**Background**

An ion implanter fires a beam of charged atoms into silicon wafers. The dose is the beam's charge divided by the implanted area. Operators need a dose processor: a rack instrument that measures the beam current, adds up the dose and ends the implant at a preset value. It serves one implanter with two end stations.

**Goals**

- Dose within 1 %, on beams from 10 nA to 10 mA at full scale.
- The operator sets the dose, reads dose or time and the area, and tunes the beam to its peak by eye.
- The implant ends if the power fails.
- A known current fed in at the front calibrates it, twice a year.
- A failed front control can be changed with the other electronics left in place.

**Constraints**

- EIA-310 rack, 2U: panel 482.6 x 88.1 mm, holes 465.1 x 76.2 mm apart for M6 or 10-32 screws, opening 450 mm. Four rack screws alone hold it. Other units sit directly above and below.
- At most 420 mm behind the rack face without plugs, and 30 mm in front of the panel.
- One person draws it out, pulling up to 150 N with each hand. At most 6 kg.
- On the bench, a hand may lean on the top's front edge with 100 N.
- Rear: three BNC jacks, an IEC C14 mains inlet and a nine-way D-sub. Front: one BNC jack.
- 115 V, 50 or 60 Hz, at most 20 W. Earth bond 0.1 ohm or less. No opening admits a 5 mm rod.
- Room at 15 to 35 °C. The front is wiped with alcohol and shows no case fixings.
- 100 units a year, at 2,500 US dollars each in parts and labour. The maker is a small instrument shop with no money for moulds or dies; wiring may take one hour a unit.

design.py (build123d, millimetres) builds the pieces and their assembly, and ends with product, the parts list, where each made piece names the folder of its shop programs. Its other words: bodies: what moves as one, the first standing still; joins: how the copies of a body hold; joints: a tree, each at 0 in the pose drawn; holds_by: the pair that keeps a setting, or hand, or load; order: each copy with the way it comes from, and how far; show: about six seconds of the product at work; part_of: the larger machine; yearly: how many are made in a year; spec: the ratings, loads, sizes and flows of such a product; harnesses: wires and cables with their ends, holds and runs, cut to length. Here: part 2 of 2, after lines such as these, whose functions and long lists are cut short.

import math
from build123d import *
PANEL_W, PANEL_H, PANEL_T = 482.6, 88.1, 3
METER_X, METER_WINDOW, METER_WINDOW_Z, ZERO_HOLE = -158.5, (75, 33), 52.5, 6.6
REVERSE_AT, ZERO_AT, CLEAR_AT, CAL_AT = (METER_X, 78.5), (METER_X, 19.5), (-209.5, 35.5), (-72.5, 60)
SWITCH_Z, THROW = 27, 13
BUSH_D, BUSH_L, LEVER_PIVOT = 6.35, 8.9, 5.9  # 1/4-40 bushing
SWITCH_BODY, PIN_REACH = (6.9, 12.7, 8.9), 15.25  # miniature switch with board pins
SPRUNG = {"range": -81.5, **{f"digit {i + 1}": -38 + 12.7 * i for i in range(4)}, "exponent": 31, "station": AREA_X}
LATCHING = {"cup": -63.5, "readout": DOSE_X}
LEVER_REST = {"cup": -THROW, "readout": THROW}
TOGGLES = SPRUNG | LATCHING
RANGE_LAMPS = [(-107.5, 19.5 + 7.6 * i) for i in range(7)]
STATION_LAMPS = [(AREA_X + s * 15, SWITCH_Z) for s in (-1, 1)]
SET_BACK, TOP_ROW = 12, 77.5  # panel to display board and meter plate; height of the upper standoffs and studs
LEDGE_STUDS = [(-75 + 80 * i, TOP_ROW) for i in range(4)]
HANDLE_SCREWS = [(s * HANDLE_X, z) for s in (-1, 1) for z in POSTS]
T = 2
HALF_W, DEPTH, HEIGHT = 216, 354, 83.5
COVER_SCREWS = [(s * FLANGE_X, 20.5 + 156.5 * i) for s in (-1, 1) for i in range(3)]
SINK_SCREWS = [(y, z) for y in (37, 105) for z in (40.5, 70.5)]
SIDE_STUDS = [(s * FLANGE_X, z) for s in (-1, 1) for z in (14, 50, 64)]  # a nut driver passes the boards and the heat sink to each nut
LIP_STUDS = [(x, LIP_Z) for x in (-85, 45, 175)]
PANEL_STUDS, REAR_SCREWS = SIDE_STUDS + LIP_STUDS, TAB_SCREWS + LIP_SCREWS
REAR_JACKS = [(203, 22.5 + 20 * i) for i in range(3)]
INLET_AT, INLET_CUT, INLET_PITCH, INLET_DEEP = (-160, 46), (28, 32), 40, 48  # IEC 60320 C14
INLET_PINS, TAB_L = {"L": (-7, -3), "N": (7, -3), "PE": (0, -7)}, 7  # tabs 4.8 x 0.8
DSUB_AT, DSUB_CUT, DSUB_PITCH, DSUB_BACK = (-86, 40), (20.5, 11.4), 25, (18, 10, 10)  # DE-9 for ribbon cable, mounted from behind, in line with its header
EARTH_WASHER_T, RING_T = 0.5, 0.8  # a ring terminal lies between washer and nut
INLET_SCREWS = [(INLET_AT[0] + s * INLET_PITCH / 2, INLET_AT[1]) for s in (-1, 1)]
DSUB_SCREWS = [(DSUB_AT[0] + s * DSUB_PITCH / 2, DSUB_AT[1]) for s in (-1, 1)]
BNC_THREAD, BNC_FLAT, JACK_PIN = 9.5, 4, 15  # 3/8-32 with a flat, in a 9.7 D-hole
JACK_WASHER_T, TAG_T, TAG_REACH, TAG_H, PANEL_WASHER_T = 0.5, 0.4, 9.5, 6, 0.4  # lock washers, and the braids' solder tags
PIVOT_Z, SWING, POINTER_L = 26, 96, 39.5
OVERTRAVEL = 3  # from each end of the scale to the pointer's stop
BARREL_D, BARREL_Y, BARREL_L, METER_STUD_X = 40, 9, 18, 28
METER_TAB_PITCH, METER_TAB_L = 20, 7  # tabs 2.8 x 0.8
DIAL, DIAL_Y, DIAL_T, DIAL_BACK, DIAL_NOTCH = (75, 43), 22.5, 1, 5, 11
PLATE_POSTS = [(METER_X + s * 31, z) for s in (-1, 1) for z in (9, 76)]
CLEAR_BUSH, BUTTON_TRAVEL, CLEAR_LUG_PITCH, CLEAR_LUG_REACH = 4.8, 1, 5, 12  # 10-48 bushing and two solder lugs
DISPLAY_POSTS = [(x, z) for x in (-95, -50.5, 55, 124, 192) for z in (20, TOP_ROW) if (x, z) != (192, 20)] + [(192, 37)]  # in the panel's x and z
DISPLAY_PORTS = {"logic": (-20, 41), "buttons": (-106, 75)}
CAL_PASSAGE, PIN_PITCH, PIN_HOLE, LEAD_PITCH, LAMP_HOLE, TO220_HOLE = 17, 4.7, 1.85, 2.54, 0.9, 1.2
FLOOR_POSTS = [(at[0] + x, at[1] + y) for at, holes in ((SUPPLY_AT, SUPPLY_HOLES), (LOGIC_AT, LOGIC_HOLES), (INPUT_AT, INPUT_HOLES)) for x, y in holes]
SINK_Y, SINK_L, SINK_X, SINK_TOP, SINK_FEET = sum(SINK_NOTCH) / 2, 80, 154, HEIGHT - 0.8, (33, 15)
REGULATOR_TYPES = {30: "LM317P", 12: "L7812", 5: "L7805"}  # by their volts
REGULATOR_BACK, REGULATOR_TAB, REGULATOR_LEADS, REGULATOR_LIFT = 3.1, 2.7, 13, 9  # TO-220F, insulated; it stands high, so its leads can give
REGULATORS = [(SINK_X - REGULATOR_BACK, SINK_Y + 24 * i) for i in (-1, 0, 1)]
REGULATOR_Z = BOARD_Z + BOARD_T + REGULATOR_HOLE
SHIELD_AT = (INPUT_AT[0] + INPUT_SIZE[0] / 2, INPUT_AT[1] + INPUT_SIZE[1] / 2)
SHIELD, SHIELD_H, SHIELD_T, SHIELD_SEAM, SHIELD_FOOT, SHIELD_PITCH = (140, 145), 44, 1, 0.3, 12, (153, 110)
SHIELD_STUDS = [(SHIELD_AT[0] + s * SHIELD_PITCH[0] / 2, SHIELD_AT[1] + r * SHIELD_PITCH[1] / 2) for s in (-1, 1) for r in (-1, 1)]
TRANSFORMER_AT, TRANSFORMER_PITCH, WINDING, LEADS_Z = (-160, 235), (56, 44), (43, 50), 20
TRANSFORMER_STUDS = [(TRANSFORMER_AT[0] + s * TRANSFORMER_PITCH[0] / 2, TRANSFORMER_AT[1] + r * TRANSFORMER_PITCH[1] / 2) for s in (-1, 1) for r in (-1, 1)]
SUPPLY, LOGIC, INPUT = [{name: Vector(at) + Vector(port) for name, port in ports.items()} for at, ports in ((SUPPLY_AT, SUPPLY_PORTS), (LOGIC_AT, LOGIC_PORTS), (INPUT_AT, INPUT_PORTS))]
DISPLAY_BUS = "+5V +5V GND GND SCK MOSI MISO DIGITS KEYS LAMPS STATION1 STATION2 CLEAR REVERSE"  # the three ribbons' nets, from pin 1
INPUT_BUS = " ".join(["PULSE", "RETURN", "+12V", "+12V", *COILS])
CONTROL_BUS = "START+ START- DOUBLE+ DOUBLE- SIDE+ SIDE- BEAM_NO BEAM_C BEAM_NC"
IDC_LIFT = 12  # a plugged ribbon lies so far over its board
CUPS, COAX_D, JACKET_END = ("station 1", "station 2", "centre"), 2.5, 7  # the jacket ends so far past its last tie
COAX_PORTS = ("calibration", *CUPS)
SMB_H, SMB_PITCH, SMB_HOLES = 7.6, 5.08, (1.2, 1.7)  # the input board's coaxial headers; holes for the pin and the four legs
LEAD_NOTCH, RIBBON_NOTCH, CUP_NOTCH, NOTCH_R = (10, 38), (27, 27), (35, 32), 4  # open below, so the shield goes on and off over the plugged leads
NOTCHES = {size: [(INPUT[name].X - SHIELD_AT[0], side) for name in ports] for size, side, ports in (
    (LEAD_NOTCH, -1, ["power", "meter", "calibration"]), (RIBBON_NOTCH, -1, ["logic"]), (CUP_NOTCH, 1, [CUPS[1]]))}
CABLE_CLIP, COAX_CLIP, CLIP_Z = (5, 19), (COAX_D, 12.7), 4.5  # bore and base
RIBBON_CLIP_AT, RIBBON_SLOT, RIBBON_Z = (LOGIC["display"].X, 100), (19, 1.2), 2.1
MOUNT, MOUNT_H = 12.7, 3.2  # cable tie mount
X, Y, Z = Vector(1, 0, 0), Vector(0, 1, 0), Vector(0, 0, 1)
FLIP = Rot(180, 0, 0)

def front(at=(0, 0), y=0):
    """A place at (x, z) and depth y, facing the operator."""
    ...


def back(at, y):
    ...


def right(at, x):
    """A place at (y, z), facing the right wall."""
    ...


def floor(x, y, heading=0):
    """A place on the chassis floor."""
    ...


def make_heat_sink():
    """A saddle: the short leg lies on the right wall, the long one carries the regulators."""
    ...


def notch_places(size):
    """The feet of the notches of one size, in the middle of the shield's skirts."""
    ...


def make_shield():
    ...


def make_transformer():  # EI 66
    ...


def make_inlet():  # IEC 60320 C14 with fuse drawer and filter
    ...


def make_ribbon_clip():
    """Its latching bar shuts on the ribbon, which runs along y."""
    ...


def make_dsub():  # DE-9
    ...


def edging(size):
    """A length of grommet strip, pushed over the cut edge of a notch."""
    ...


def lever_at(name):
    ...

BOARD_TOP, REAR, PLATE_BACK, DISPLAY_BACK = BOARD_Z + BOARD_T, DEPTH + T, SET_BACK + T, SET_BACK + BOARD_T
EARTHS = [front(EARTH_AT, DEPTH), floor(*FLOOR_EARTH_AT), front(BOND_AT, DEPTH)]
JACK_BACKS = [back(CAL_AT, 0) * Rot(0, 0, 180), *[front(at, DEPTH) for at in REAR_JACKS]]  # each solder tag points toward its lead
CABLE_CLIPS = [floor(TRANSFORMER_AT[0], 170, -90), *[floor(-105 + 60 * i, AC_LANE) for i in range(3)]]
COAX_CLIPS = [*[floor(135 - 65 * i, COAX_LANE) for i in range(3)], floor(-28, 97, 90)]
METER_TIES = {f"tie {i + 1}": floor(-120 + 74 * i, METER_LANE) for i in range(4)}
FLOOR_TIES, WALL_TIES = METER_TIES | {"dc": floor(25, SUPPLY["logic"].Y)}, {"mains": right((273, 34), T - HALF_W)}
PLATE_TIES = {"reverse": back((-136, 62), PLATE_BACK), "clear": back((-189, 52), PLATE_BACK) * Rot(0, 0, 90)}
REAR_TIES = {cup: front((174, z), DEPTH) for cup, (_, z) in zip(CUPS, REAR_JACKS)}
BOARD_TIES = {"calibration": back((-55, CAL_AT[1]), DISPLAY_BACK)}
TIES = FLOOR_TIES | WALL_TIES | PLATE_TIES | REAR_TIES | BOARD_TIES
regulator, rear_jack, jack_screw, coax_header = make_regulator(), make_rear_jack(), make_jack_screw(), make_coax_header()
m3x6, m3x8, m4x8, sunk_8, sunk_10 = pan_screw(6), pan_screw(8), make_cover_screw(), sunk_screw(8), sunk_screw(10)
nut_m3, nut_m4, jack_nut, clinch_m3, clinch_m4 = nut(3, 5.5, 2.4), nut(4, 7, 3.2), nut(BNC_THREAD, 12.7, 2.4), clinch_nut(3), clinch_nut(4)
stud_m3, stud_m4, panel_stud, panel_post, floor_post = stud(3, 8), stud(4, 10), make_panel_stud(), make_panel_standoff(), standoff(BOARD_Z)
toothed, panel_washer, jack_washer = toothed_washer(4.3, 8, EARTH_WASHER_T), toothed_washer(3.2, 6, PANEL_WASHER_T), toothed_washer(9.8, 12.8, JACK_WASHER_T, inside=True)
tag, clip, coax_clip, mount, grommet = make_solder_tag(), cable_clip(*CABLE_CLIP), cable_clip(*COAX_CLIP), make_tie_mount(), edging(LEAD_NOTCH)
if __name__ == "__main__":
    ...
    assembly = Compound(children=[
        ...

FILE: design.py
        Pos(0, SINK_Y) * make_heat_sink(),  # Heat sink-1
        *[right(at, HALF_W - 2 * T) * FLIP * clinch_m4 for at in SINK_SCREWS],  # Sink nut
        *[right(at, HALF_W) * sunk_8 for at in SINK_SCREWS],  # Sink screw
        Pos(*REGULATORS[0], BOARD_TOP) * regulator,  # Regulator 30 V-1
        Pos(*REGULATORS[1], BOARD_TOP) * regulator,  # Regulator 12 V-1
        Pos(*REGULATORS[2], BOARD_TOP) * regulator,  # Regulator 5 V-1
        *[right((y, REGULATOR_Z), SINK_X + T) * clinch_m3 for _, y in REGULATORS],  # Regulator nut
        *[right((y, REGULATOR_Z), SINK_X - REGULATOR_TAB) * FLIP * m3x8 for _, y in REGULATORS],  # Regulator screw
        Pos(*SHIELD_AT, T) * make_shield(),  # Shield-1
        *[floor(*SHIELD_AT) * place * grommet for place in notch_places(LEAD_NOTCH)],  # Grommet
        floor(*SHIELD_AT) * notch_places(RIBBON_NOTCH)[0] * edging(RIBBON_NOTCH),  # Ribbon grommet-1
        floor(*SHIELD_AT) * notch_places(CUP_NOTCH)[0] * edging(CUP_NOTCH),  # Coax grommet-1
        *[Pos(at) * stud_m3 for at in SHIELD_STUDS],  # Shield stud
        *[Pos(*at, T + SHIELD_T) * nut_m3 for at in SHIELD_STUDS],  # Shield nut
        Pos(*TRANSFORMER_AT, T) * make_transformer(),  # Transformer-1
        *[Pos(at) * stud_m4 for at in TRANSFORMER_STUDS],  # Transformer stud
        *[Pos(*at, T + 1.5) * toothed for at in TRANSFORMER_STUDS],  # Transformer washer
        *[Pos(*at, T + 2) * nut_m4 for at in TRANSFORMER_STUDS],  # Transformer nut
        back(INLET_AT, REAR) * make_inlet(),  # Mains inlet-1
        *[front(at, DEPTH) * clinch_m3 for at in INLET_SCREWS],  # Inlet nut
        *[back(at, REAR + 2.5) * m3x8 for at in INLET_SCREWS],  # Inlet screw
        *[place * Pos(0, 0, -T) * stud_m4 for place in EARTHS],  # Earth stud
        *[place * toothed for place in EARTHS],  # Earth washer
        *[place * Pos(0, 0, EARTH_WASHER_T + RING_T) * nut_m4 for place in EARTHS],  # Earth nut
        *[place * clip for place in CABLE_CLIPS],  # Cable clip
        *[place * coax_clip for place in COAX_CLIPS],  # Coax clip
        Pos(*RIBBON_CLIP_AT, T) * make_ribbon_clip(),  # Ribbon clip-1
        *[place * mount for place in TIES.values()],  # Tie mount
        back(DSUB_AT, DEPTH) * make_dsub(),  # Control socket-1
        *[back(at, REAR) * jack_screw for at in DSUB_SCREWS],  # Jack screw
        *[front(at, DEPTH - T) * clinch_m3 for at in REAR_SCREWS],  # Rear nut
        *[back(at, REAR) * m3x6 for at in REAR_SCREWS],  # Rear screw
        *[Pos(*at, HEIGHT - T) * FLIP * clinch_m4 for at in COVER_SCREWS],  # Cover nut
        *[Pos(*at, HEIGHT + T) * m4x8 for at in COVER_SCREWS],  # Cover screw
    ])


def copies(name, of, first=1):
    """The names of as many copies as there are places."""
    return [f"{name}-{first + i}" for i in range(len(of))]


def put(names, way, travel):
    return {"put": [names] if isinstance(names, str) else names, "from": way, "travel": travel}


def made(folder, material, finish):
    return {"folder": folder, "material": material, "finish": finish}


def unit(name, finish, material, *threads, **more):
    return {"bought": name, "finish": finish, "material": material, **({"threads": list(threads)} if threads else {}), **more}


def thread(male, d, pitch, z0, z1, at=(0, 0)):
    return {"male": male, "d": d, "pitch": pitch, "from": [*at, z0], "to": [*at, z1]}


# Wiring. In a run, a number is the free length to the next end or hold, and a point is where the fitter leads it

CASE_BUILT = "Earth nut-2"  # the step after which the leads are laid and plugged in the open case


def mounts(names):
    return [f"Tie mount-{list(TIES).index(name) + 1}" for name in names]


def tied(d, *names, **more):
    """Cable ties round a bundle d across."""
    return {name: {"tie": copy, "at": (TIES[name] * Pos(0, 0, MOUNT_H + d / 2)).position, "along": Plane(TIES[name]).x_dir, **more} for name, copy in zip(names, mounts(names))}


def clipped(piece, places, **more):
    return {f"clip {i}": {"by": f"{piece}-{i}", "at": place.position + Z * CLIP_Z, "along": Plane(place).x_dir, **more} for i, place in enumerate(places, 1)}


def header(board, ref, **more):
    return {"board": f"{board} board-1", "ref": ref, "keyed": f"polarised housing, labelled {board} {ref}", **more}


def end(on, by, at, out, **more):
    return {"on": on, "by": by, "at": Vector(at), "out": out, **more}


def mains_wiring():
    """Fully insulated receptacles on the inlet; each earth ring has its own stud, toothed washer and nut."""
    tabs = {net: end("Mains inlet-1", "spade 4.8", (back(INLET_AT, REAR - INLET_DEEP - TAB_L) * Pos(at)).position, -Y, row=Z) for net, at in INLET_PINS.items()}
    inlet, chassis, panel = [end(stud, "ring M4", (place * Pos(0, 0, EARTH_WASHER_T)).position, -X, row=Plane(place).z_dir) for stud, place in zip(copies("Earth stud", EARTHS), EARTHS)]
    primary, secondary = [end("Transformer-1", "lead", Vector(*TRANSFORMER_AT, LEADS_Z) + way * WINDING[1] / 2, way, row=X, pitch=3) for way in (Y, -Y)]
    return [
        {"name": "Inlet earth", "after": "Earth washer-1", "ends": {"tab": tabs["PE"], "stud": inlet},
         "runs": [["tab", 115, (-148, 275, 61), (-136, 295, 63), (-137, 340, 60), "stud"]], "wires": [["PE", "tab.1", "stud.1", "AWG18 600 V green-yellow"]]},
        {"name": "Earth bond", "after": "Earth washer-3", "ends": {"panel": panel, "chassis": chassis | {"after": "Earth washer-2"}},
         "runs": [["panel", 85, (-138, 342, 26), (-140, 316, 8), "chassis"]], "wires": [["PE", "panel.1", "chassis.1", "AWG18 600 V green-yellow"]]},
        {"name": "Primary", "after": CASE_BUILT, "ends": {"coil": primary, "L": tabs["L"], "N": tabs["N"]},
         "holds": tied(5.7, "mains") | {"fork": {"at": (-185, 271, 48), "along": X}},
         "runs": [{"via": ["coil", 68, (-185, 275, 18), "mains", 32, "fork"], "cover": "sleeve"}, ["fork", 30, "L"], ["fork", 43, "N"]],
         "wires": [["L", "coil.1", "L.1", "AWG20 600 V brown", 0.22], ["N", "coil.2", "N.1", "AWG20 600 V blue", 0.22]]},
        {"name": "Secondaries", "after": CASE_BUILT, "ends": {"coil": secondary, "supply": header("Supply", "J1")}, "holds": clipped("Cable clip", CABLE_CLIPS),
         "runs": [{"via": ["coil", 44, "clip 1", 128, "clip 2", 61, "clip 3", 61, "clip 4", 95, SUPPLY["ac"] + (-26, 0, 30), SUPPLY["ac"] + (-12, 0, 52), "supply"], "cover": "sleeve"}],
         "wires": [["LOW1", "coil.1", "supply.1", "AWG20 yellow", 1], ["LOW2", "coil.2", "supply.2", "AWG20 yellow", 1],
                   ["HIGH1", "coil.3", "supply.3", "AWG20 violet", 0.3], ["HIGH2", "coil.4", "supply.4", "AWG20 violet", 0.3]]}]


def panel_wiring():
    """The buttons' leads stay on the front panel; the meter's pull off their tabs."""
    tabs = {name: end("Meter-1", "spade 2.8", (METER_X + s * METER_TAB_PITCH / 2, SET_BACK + BARREL_L + METER_TAB_L, PIVOT_Z + BARREL_Y), Y, row=X) for name, s in (("plus", -1), ("minus", 1))}
    lugs = {f"reverse {i + 1}": end("Reverse switch-1", "solder", (REVERSE_AT[0] + i * PIN_PITCH, PIN_REACH, REVERSE_AT[1]), Y) for i in (0, 1)}
    lugs |= {f"clear {i + 1}": end("Clear switch-1", "solder", (CLEAR_AT[0], PLATE_BACK + CLEAR_LUG_REACH, CLEAR_AT[1] + (i - 0.5) * CLEAR_LUG_PITCH), Y) for i in (0, 1)}
    return [
        {"name": "Buttons", "after": "Display screw-1", "ends": {"display": header("Display", "J2"), **lugs}, "holds": tied(3.4, "reverse") | tied(2.8, "clear"),
         "runs": [["display", 55, (-114, 38, 70), "reverse", 60, (-178, 19, 63), "clear"], ["reverse", 39, (-154, 26, 70), "reverse 1"], ["reverse", 36, (-150, 26, 70), "reverse 2"],
                  ["clear", 42, (-200, 33, 34), "clear 1"], ["clear", 39, (-200, 33, 39), "clear 2"]],
         "wires": [["REVERSE", "display.1", "reverse 2.1", "AWG24 white", 0.001], ["GND", "display.2", "reverse 1.1", "AWG24 black", 0.001],
                   ["CLEAR", "display.3", "clear 1.1", "AWG24 grey", 0.001], ["GND", "display.4", "clear 2.1", "AWG24 black", 0.001]]},
        {"name": "Meter lead", "after": CASE_BUILT, "ends": {"input": header("Input", "J3"), **tabs},
         "holds": {"fork": {"at": (METER_X, 69, PIVOT_Z + BARREL_Y), "along": Y}} | tied(2.8, *METER_TIES),
         "runs": [["plus", 25, "fork"], ["minus", 25, "fork"],
                  {"via": ["fork", 100, (-150, 118, 28), "tie 1", 75, "tie 2", 75, "tie 3", 75, "tie 4", 72, INPUT["meter"] + (-2, -30, 16), INPUT["meter"] + (0, -13, 31), "input"], "cover": "twisted"}],
         "wires": [["COM", "input.1", "plus.1", "AWG24 red", 0.0001], ["METER", "input.2", "minus.1", "AWG24 black", 0.0001]]}]


def coax(name, net, jack, pin, after, way, holds, via, tails):
    """A low-noise lead with a right-angle SMB plug. Core and sleeved braid are soldered to jack and tag on the bench; a tie beside them takes the strain."""
    i = COAX_PORTS.index(name)
    toward, inward = Plane(JACK_BACKS[i]).x_dir, Plane(JACK_BACKS[i]).z_dir
    out = -toward if name in CUPS else inward
    ends = {"SMB": end(f"Coax header-{i + 1}", "SMB", INPUT[name] + Z * (BOARD_TOP + SMB_H), Z, row=X, exit=way, after=CASE_BUILT, keyed=f"marker sleeve {name}"),
            "strip": {"by": "strip", "at": holds[name]["at"] + toward * JACKET_END, "along": toward}, "pin": end(jack, "solder", pin, out),
            "tag": end(f"Solder tag-{i + 1}", "solder", (JACK_BACKS[i] * Pos(-TAG_REACH - TAG_T, 0, TAG_H)).position, out)}
    return {"name": f"{name.capitalize()} lead", "after": after, "ends": ends, "holds": holds,
            "runs": [["SMB", *via, name, JACKET_END, "strip"], ["strip", tails[0], "pin"], ["strip", tails[1], "tag"]],
            "cables": [{"kind": "low-noise PTFE coax", "d": COAX_D, "from": "SMB", "to": "strip", "cores": [[net, "1", "1", "white", 0.02], ["COM", "2", "2", "black", 0.02]]}],
            "wires": [[net, "strip.1", "pin.1", "AWG26 PTFE white", 0.02], ["COM", "strip.2", "tag.1", "AWG24 PTFE black", 0.02]]}


def coaxial_leads():
    holds = tied(COAX_D, "calibration", after="Display screw-1") | clipped("Coax clip", COAX_CLIPS, after=CASE_BUILT)
    return [
        # The calibration lead is soldered first; its plug then goes through the hole in the display board
        coax("calibration", "BEAM_IN", "Calibration jack-1", (CAL_AT[0], JACK_PIN - PANEL_T, CAL_AT[1]), "Jack nut-1", -Y, holds,
             [116, INPUT["calibration"] + (0, -52, 31), "clip 1", 66, "clip 2", 66, "clip 3", 51, "clip 4", 110, (-28, 66, 34), (-30, 36, 58)], (14, 16)),
        *[coax(cup, f"CUP{i}_IN", f"Cup jack-{i + 1}", (x - 1, REAR - JACK_PIN + 1, z), mounts([cup])[0], Y, tied(COAX_D, cup), [length], (23, 12))
          for i, (cup, (x, z), length) in enumerate(zip(CUPS, REAR_JACKS, (56, 68, 87)))]]


def ribbon(nets, amps):
    """Flat cable of AWG28, pin to pin; the red edge is pin 1."""
    cores = [[net, str(i + 1), str(i + 1), "grey" if i else "red", amps.get(net, 0.025)] for i, net in enumerate(nets.split())]
    return [{"kind": f"ribbon {len(cores)}-way", "from": "far", "to": "logic", "cores": cores}]


def ribbons():
    """The display and input ribbons have two creases each, so pin 1 meets pin 1 without a twist."""
    (x0, _), (x1, y1), y0, low, level = DISPLAY_PORTS["logic"], RIBBON_CLIP_AT, DISPLAY_BACK + IDC_LIFT, T + RIBBON_Z, BOARD_TOP + IDC_LIFT
    rise, drop = LOGIC["input"] + (11, 0, level), INPUT["logic"] + (0, -30, level)  # clear of the shield's way down
    socket = end("Control socket-1", "D-sub 9", (DSUB_AT[0], DEPTH - DSUB_BACK[2] + 2, DSUB_AT[1] - DSUB_BACK[1] / 2), -Z, row=X, drawn="Control socket-1")
    return [
        {"name": "Display ribbon", "after": CASE_BUILT, "ends": {"far": header("Display", "J1", exit=-Z), "logic": header("Logic", "J2", exit=-Y)},
         "holds": {"clip": {"by": "Ribbon clip-1", "at": (x1, y1, low), "along": Y, "row": X}},
         "runs": [{"via": ["far", 190, (x0, y0, 20), (x1, y0, 20), (x1, y0, 40), (x1, y1 - 40, 40), (x1, y1 - 12, low), "clip", 75, (x1, y1 + 11, low), (x1, y1 + 24, level), "logic"], "dressed": True}],
         "cables": ribbon(DISPLAY_BUS, {"+5V": 0.15, "GND": 0.15})},
        {"name": "Input ribbon", "after": CASE_BUILT, "ends": {"far": header("Input", "J2", exit=-Y), "logic": header("Logic", "J3", exit=X)},
         "runs": [{"via": ["far", 162, drop, drop + Z * 20, (rise.X, drop.Y, level + 20), rise + Z * 20, rise, "logic"], "dressed": True}],
         "cables": ribbon(INPUT_BUS.replace("RETURN", "RETURN>GND"), {"+12V": 0.05})},
        {"name": "Control ribbon", "after": "Jack screw-1", "ends": {"logic": header("Logic", "J4", exit=Y, after=CASE_BUILT), "far": socket},
         "runs": [["logic", 75, (DSUB_AT[0], DEPTH - 22, 14), "far"]], "cables": ribbon(CONTROL_BUS, dict.fromkeys(("BEAM_NO", "BEAM_C", "BEAM_NC"), 0.5))}]


def supply_wiring():
    return [
        {"name": "Logic supply", "after": CASE_BUILT, "ends": {"supply": header("Supply", "J2"), "logic": header("Logic", "J1")}, "holds": tied(3.2, "dc"),
         "runs": [{"via": ["supply", 88, SUPPLY["logic"] + (-14, 0, 44), "dc", 102, LOGIC["power"] + (2, -42, 24), LOGIC["power"] + (0, -14, 44), "logic"], "cover": "twisted"}],
         "wires": [["+12V", "supply.1", "logic.1", "AWG22 orange", 0.1], ["+5V", "supply.2", "logic.2", "AWG22 red", 0.4], ["GND", "supply.3", "logic.3", "AWG22 black", 0.5]]},
        {"name": "Amplifier supply", "after": CASE_BUILT, "ends": {"supply": header("Supply", "J3"), "input": header("Input", "J1")},
         "runs": [{"via": ["supply", 92, SUPPLY["amplifier"] + (1, 14, 42), INPUT["power"] + (0, -16, 34), "input"], "cover": "twisted"}],
         "wires": [["+30V>V+", "supply.1", "input.1", "AWG22 white", 0.18], ["V-", "supply.2", "input.2", "AWG22 grey", 0.18]]}]


SHEET = "aluminium 5052-H32"
BUSHING = thread(True, BUSH_D, 0.635, 0, BUSH_L)
JACK_THREAD = thread(True, BNC_THREAD, 0.794, 0, -9)
METER = "core-magnet moving-coil meter 100 uA, class 2 on its own flat-arc dial, with 90 kilohm multiplier and zero screw, window mount"
SPRUNG_TOGGLE, LATCHING_TOGGLE = "toggle switch SPDT (on)-off-(on), flat lever", "toggle switch SPDT on-on, flat lever"
REVERSE, CLEAR = "miniature push button switch, momentary", "subminiature push button switch, momentary"
SWITCHES = dict(zip(TOGGLES, zip(copies("Sprung toggle", SPRUNG) + copies("Latching toggle", LATCHING), copies("Sprung lever", SPRUNG) + copies("Latching lever", LATCHING))))
REGULATOR_NAMES = [f"Regulator {volts} V-1" for volts in REGULATOR_TYPES]
WINDOW_NAMES, LAMP_NAMES = ["Long window-1", "Short window-1", "Short window-2"], copies("Range lamp", RANGE_LAMPS) + copies("Station lamp", STATION_LAMPS)
PANEL_INSERTS = copies("Panel stud", PANEL_STUDS + LEDGE_STUDS) + copies("Panel standoff", DISPLAY_POSTS + PLATE_POSTS)
FLOOR_INSERTS = copies("Floor standoff", FLOOR_POSTS) + copies("Shield stud", SHIELD_STUDS) + copies("Transformer stud", TRANSFORMER_STUDS) + ["Earth stud-2"]
PANEL_STACK, JACK_STACK = ("Panel washer", "Panel nut"), ("Jack washer", "Solder tag", "Jack nut")
GROMMET_NAMES = copies("Grommet", NOTCHES[LEAD_NOTCH]) + ["Ribbon grommet-1", "Coax grommet-1"]
FLOOR_CLIPS = copies("Cable clip", CABLE_CLIPS) + copies("Coax clip", COAX_CLIPS) + ["Ribbon clip-1"]
LEAN = {name: -16 * math.tan(math.radians(LEVER_REST.get(name, 0))) for name in TOGGLES}

product = {
    "name": "Ion implanter dose processor",
    "yearly": 100,
    "part_of": "ion implanter",
    "pieces": {
        "Chassis": made("chassis", SHEET, "aluminium"),
        "Vent screen": made("vent_screen", SHEET, "aluminium"),
        "Front panel": made("front_panel", SHEET, "#7b7f78 paint"),
        "Rear panel": made("rear_panel", SHEET, "aluminium"),
        "Cover": made("cover", SHEET, "black paint"),  # its underside is masked, and earths it on the bare flanges
        "Handle": made("handle", "aluminium 6061-T6", "#d2d3cd paint"),
        "Long window": made("long_window", "polycarbonate", "#720c10 plastic"),
        "Short window": made("short_window", "polycarbonate", "#720c10 plastic"),
        "Ledge": made("ledge", "aluminium 6063-T6", "aluminium"),
        "Meter plate": made("meter_plate", SHEET, "aluminium"),
        "Heat sink": made("heat_sink", SHEET, "aluminium"),
        "Shield": made("shield", SHEET, "aluminium"),
        **{f"{name} board": made(f"{name.lower()}_board", "FR4", "green plastic") for name in ("Supply", "Logic", "Input", "Display")},
        "Meter": unit(METER, "black plastic", "ABS", *[thread(True, 3, 0.5, -SET_BACK, -SET_BACK - 8, (s * METER_STUD_X, BARREL_Y)) for s in (-1, 1)], grams=110),
        "Dial": unit(METER, "#e2ddc8 paint", "aluminium"),
        "Pointer": unit(METER, "black paint", "aluminium"),
        "Meter front": unit(METER, "black plastic", "ABS"),
        "Meter glass": unit(METER, "clear", "glass"),
        "Sprung toggle": unit(SPRUNG_TOGGLE, "nickel", "brass", BUSHING, grams=4),
        "Sprung lever": unit(SPRUNG_TOGGLE, "nickel", "brass"),
        "Latching toggle": unit(LATCHING_TOGGLE, "nickel", "brass", BUSHING, grams=4),
        "Latching lever": unit(LATCHING_TOGGLE, "nickel", "brass"),
        "Reverse switch": unit(REVERSE, "nickel", "brass", BUSHING, grams=4),
        "Reverse button": unit(REVERSE, "nickel", "brass"),
        "Dress nut": unit("dress nut 1/4-40", "nickel", "brass", thread(False, BUSH_D, 0.635, 0, 2.6)),
        "Clear switch": unit(CLEAR, "nickel", "brass", thread(True, CLEAR_BUSH, 0.53, 0, 5.5), grams=2),
        "Clear button": unit(CLEAR, "black plastic", "PA6"),
        "Clear nut": unit("panel nut 10-48", "nickel", "brass", thread(False, CLEAR_BUSH, 0.53, 0, 1.6)),
        "Range lamp": unit("red and green LED 5 mm on a spacer", "#9a9c96 plastic", "epoxy"),
        "Station lamp": unit("red LED 5 mm on a spacer", "#9a9c96 plastic", "epoxy"),
        "Calibration jack": unit("BNC bulkhead jack", "nickel", "brass", JACK_THREAD),
        "Cup jack": unit("BNC bulkhead jack, long collar", "nickel", "brass", JACK_THREAD),
        "Coax header": unit("SMB board header 50 ohm, straight, PTFE", "brass", "brass"),
        "Jack washer": unit("internal-tooth lock washer 3/8", "nickel", "phosphor bronze"),
        "Solder tag": unit("BNC solder tag 3/8", "tin", "brass"),
        "Jack nut": unit("panel nut 3/8-32", "nickel", "brass", thread(False, BNC_THREAD, 0.794, 0, 2.4)),
        **{f"Regulator {volts} V": unit(f"voltage regulator {kind} TO-220F", "black plastic", "epoxy", grams=2) for volts, kind in REGULATOR_TYPES.items()},
        "Transformer": unit("transformer 115 V to separate windings of 28 V 0.3 A and 14 V 1 A, 25 VA, with thermal fuse, flying leads and screen on its frame", "dark grey paint", "steel", grams=800),
        "Mains inlet": unit("IEC C14 mains inlet with filter and 0.5 A slow fuse", "black plastic", "PA6", grams=60),
        **{name: unit("toothed lock washer DIN 6797 A4.3", "zinc steel", "steel") for name in ("Earth washer", "Transformer washer")},
        "Panel washer": unit("toothed lock washer DIN 6797 A3.2", "zinc steel", "steel"),
        "Cable clip": unit("self-adhesive cable clip 5 mm", "white plastic", "PA6"),
        "Coax clip": unit("self-adhesive cable clip 2.5 mm", "white plastic", "PA6"),
        "Ribbon clip": unit("self-adhesive latching flat cable clip 19 mm", "white plastic", "PA6"),
        "Tie mount": unit("self-adhesive cable tie mount 12.7 x 12.7", "white plastic", "PA6"),
        "Panel stud": unit("concealed-head clinch stud M3x6", "stainless steel", "stainless steel", thread(True, 3, 0.5, 0, 6)),
        "Panel standoff": unit("concealed-head clinch standoff M3x12", "stainless steel", "stainless steel", thread(False, 3, 0.5, SET_BACK, 6)),
        "Control socket": unit("D-sub socket DE-9 for ribbon cable", "nickel", "steel", *[thread(False, 2.84, 0.635, 0, -4, (s * DSUB_PITCH / 2, 0)) for s in (-1, 1)], grams=8),
        "Jack screw": unit("D-sub jack screw 4-40", "nickel", "brass", thread(True, 2.84, 0.635, 0, -6)),
        **{name: unit(f"grommet strip for 1 mm sheet, {w + 2 * h - NOTCH_R} long", "black rubber", "rubber")
           for name, (w, h) in {"Grommet": LEAD_NOTCH, "Ribbon grommet": RIBBON_NOTCH, "Coax grommet": CUP_NOTCH}.items()},
        "Handle screw": unit("slotted countersunk screw DIN 963 M4x10", "stainless steel", "stainless steel", thread(True, 4, 0.7, -1.75, -10)),
        "Sink screw": unit("slotted countersunk screw DIN 963 M4x8", "stainless steel", "stainless steel", thread(True, 4, 0.7, -1.75, -8)),
        "Cover screw": {"bought": "ISO7380 M4x8", "finish": "stainless steel"},
        **{name: {"bought": standard} for standard, names in {
            "ISO7045 M3x6": ["Plate screw", "Display screw", "Board screw", "Rear screw"],
            "ISO7045 M3x8": ["Regulator screw", "Inlet screw"],
            "ISO4032 M3": ["Panel nut", "Meter nut", "Shield nut"],
            "ISO4032 M4": ["Transformer nut", "Earth nut"],
            "CLINCH M3": ["Rear nut", "Regulator nut", "Inlet nut"],
            "CLINCH M4": ["Cover nut", "Sink nut"],
            "STUD M3x8": ["Shield stud"],
            "STUD M4x10": ["Transformer stud", "Earth stud"],
            "STANDOFF M3x10": ["Floor standoff"]}.items() for name in names}},
    "bodies": {"case": ["Chassis-1"], "pointer": ["Pointer-1"], "reverse": ["Reverse button-1"], "clear": ["Clear button-1"],
               **{name: [lever] for name, (_, lever) in SWITCHES.items()}},
    "joins": [
        ["Vent screen-1", "Chassis-1", "weld"],  # spot welds along its two plain ends
        ["Meter front-1", "Meter-1", "snap"],
        ["Meter glass-1", "Meter front-1", "glue"],
        *[[name, "Front panel-1", "glue"] for name in WINDOW_NAMES],
        # Clips and tie mounts stick to degreased faces by their acrylic adhesive pads
        *[[name, "Chassis-1", "glue"] for name in FLOOR_CLIPS],
        *[[name, base, "glue"] for base, ties in {"Chassis-1": FLOOR_TIES | WALL_TIES, "Meter plate-1": PLATE_TIES, "Rear panel-1": REAR_TIES, "Display board-1": BOARD_TIES}.items() for name in mounts(ties)],
        # Studs, standoffs and nuts are clinched: the sheet flows into a groove under their knurl
        *[[name, "Front panel-1", "press"] for name in PANEL_INSERTS],
        *[[name, "Chassis-1", "press"] for name in FLOOR_INSERTS + copies("Rear nut", REAR_SCREWS) + copies("Cover nut", COVER_SCREWS)],
        *[[name, "Heat sink-1", "press"] for name in copies("Sink nut", SINK_SCREWS) + copies("Regulator nut", REGULATORS)],
        *[[name, "Rear panel-1", "press"] for name in copies("Inlet nut", INLET_SCREWS) + ["Earth stud-1", "Earth stud-3"]],
        *[[name, "Shield-1", "press"] for name in GROMMET_NAMES],
        *[[name, "Display board-1", "solder"] for name in LAMP_NAMES + [body for body, _ in SWITCHES.values()]],
        *[[name, "Input board-1", "solder"] for name in copies("Coax header", COAX_PORTS)],
        *[[name, "Supply board-1", "solder"] for name in REGULATOR_NAMES]],

    "joints": [
        {"name": "pointer", "type": "hinge", "on": "case", "moves": "pointer", "at": [METER_X, DIAL_BACK, PIVOT_Z], "axis": Y, "range": [-OVERTRAVEL, SWING + OVERTRAVEL], "holds_by": "load"},  # the coil's torque against its hairsprings
        *[{"name": name, "type": "slide", "on": "case", "moves": name, "at": [at[0], 0, at[1]], "axis": Y, "range": [0, BUTTON_TRAVEL], "holds_by": "hand"} for name, at in (("reverse", REVERSE_AT), ("clear", CLEAR_AT))],
        # A sprung lever returns to the middle when it is let go; a latching one stays over centre
        *[{"name": name, "type": "hinge", "on": "case", "moves": name, "at": lever_at(name).position, "axis": Z if name == "station" else X,
           "range": [s * THROW - LEVER_REST.get(name, 0) for s in (-1, 1)], "holds_by": "hand" if name in SPRUNG else list(pair)} for name, pair in SWITCHES.items()]],
    "harnesses": [*mains_wiring(), *panel_wiring(), *coaxial_leads(), *ribbons(), *supply_wiring()],  # in the order in which they are laid, lowest first
    "order": [
        put("Chassis-1", Z, 100),
        put(FLOOR_INSERTS, -Z, 12),
        put(copies("Rear nut", REAR_SCREWS), -Y, 5),
        {"put": copies("Cover nut", COVER_SCREWS[:3]), "path": [-Z * 3, X * 30]},
        {"put": copies("Cover nut", COVER_SCREWS[3:], 4), "path": [-Z * 3, -X * 30]},
        put("Vent screen-1", -X, 25),
        {"group": "meter", "steps": [
            put(["Meter-1", "Pointer-1", "Dial-1", "Meter front-1", "Meter glass-1"], -Y, 40),
            put("Meter plate-1", Y, 30), put(["Meter nut-1", "Meter nut-2", *mounts(PLATE_TIES)], Y, 10), put(["Clear switch-1", "Clear button-1"], Y, 25), put("Clear nut-1", -Y, 20)]},
        {"group": "display", "steps": [put("Display board-1", Y, 20), put(LAMP_NAMES, -Y, 10), put(mounts(BOARD_TIES), Y, 10)]},
        {"group": "front", "steps": [
            put("Front panel-1", -Y, 20), put(PANEL_INSERTS + WINDOW_NAMES, Y, 10),
            put(["Handle-1", "Handle-2"], -Y, 10), put(copies("Handle screw", HANDLE_SCREWS), Y, 15),
            put("Ledge-1", Y, 15), *[put(copies(name, LEDGE_STUDS, len(PANEL_STUDS) + 1), Y, 15) for name in PANEL_STACK],
            put("Calibration jack-1", -Y, 20), *[put(f"{name}-1", Y, 15) for name in JACK_STACK],
            *[{"put": list(pair), "path": [[0, BUSH_L, 0], [0, 16, -LEAN[name]]]} for name, pair in SWITCHES.items()],
            *[{"put": [f"Dress nut-{i + 1}"], "path": [[0, PANEL_T - BUSH_L - 0.1, 0], [0, -16, LEAN[name]]]} for i, name in enumerate(TOGGLES)],
            put(["Reverse switch-1", "Reverse button-1"], Y, 20), put(f"Dress nut-{len(TOGGLES) + 1}", -Y, 15),
            put("@meter", Y, 25), put(copies("Plate screw", PLATE_POSTS), Y, 10),
            put("@display", Y, 25), put(copies("Display screw", DISPLAY_POSTS), Y, 10)]},  # the dress nuts are tightened once the board is on
        put("@front", -Y, 45),
        *[step for name in PANEL_STACK for step in (
            {"put": copies(name, SIDE_STUDS[:3]), "path": [Y * 45, X * 30]},
            {"put": copies(name, SIDE_STUDS[3:], 4), "path": [Y * 45, -X * 30]},
            put(copies(name, LIP_STUDS, 7), Y, 60))],
        {"group": "input", "steps": [put("Input board-1", Z, 20), put(copies("Coax header", COAX_PORTS), Z, 10)]},
        put(["Supply board-1", "Logic board-1", "@input", "Transformer-1"], Z, 90),
        put(copies("Transformer washer", TRANSFORMER_STUDS) + FLOOR_CLIPS + mounts(FLOOR_TIES), Z, 15),
        put(mounts(WALL_TIES), X, 15),
        put(copies("Board screw", FLOOR_POSTS) + copies("Transformer nut", TRANSFORMER_STUDS), Z, 15),
        {"group": "sink", "steps": [put("Heat sink-1", Z, 20), put(copies("Sink nut", SINK_SCREWS), -X, 5), put(copies("Regulator nut", REGULATORS), X, 5)]},
        put("@sink", Z, 90),
        put(copies("Sink screw", SINK_SCREWS), X, 12),
        # Board and sink are fast before the regulators go in; these are screwed on, and only then soldered, from above, so their joints carry no strain
        put(REGULATOR_NAMES, Z, 80),
        put(copies("Regulator screw", REGULATORS), -X, 12),
        {"group": "rear", "steps": [
            put("Rear panel-1", Y, 20), put(copies("Inlet nut", INLET_SCREWS) + ["Control socket-1"], -Y, 12),
            put(["Earth stud-1", "Earth stud-3", "Mains inlet-1"] + copies("Cup jack", REAR_JACKS), Y, 60),
            put(copies("Inlet screw", INLET_SCREWS) + copies("Jack screw", DSUB_SCREWS), Y, 12), *[put(copies(name, REAR_JACKS, 2), -Y, 15) for name in JACK_STACK],
            put(["Earth washer-1", "Earth washer-3", *mounts(REAR_TIES)], -Y, 10), put(["Earth nut-1", "Earth nut-3"], -Y, 10)]},
        put("@rear", Y, 60),
        put(copies("Rear screw", REAR_SCREWS), Y, 10),
        put("Earth washer-2", Z, 15),
        put("Earth nut-2", Z, 15),
        {"group": "shield", "steps": [put("Shield-1", Z, 20), put(GROMMET_NAMES, -Z, 45)]},
        put("@shield", Z, 90),  # its notches come down over the plugged leads
        put(copies("Shield nut", SHIELD_STUDS), Z, 15),
        put("Cover-1", Z, 20),
        put(copies("Cover screw", COVER_SCREWS), Z, 12)],
    "show": [
        {"light": True, "seconds": 0.4},
        {"move": {"station": -THROW, "range": -THROW}, "seconds": 0.5},
        {"move": {"station": 0, "range": 0, "digit 1": -THROW, "exponent": THROW}, "seconds": 0.5},
        {"move": {"digit 1": 0, "exponent": 0, "pointer": 30}, "seconds": 0.8},
        {"move": {"cup": 2 * THROW, "readout": -2 * THROW}, "seconds": 0.5},
        {"move": {"pointer": 80}, "seconds": 1.2},
        {"move": {"pointer": 76}, "seconds": 1.2},
        {"move": {"pointer": 0}, "seconds": 0.9}],
    "spec": {"volts": 115, "watts": 15, "range_c": [15, 35], "size": [PANEL_W, None, None], "grams": 4500, "vacuum": [], "wetted": [],
             "loads": [{"on": name, "newtons": 150, "way": -Y} for name in ("Handle-1", "Handle-2")] + [{"on": "Cover-1", "newtons": 100, "way": -Z, "at": [0, 20, HEIGHT + T]}],
             "mates": [["Front panel-1", "rack 19"], ["Mains inlet-1", "IEC 60320 C14"], ["Control socket-1", "D-sub DE-9"],
                       *[[name, "BNC jack"] for name in ["Calibration jack-1", *copies("Cup jack", REAR_JACKS)]]]},
}
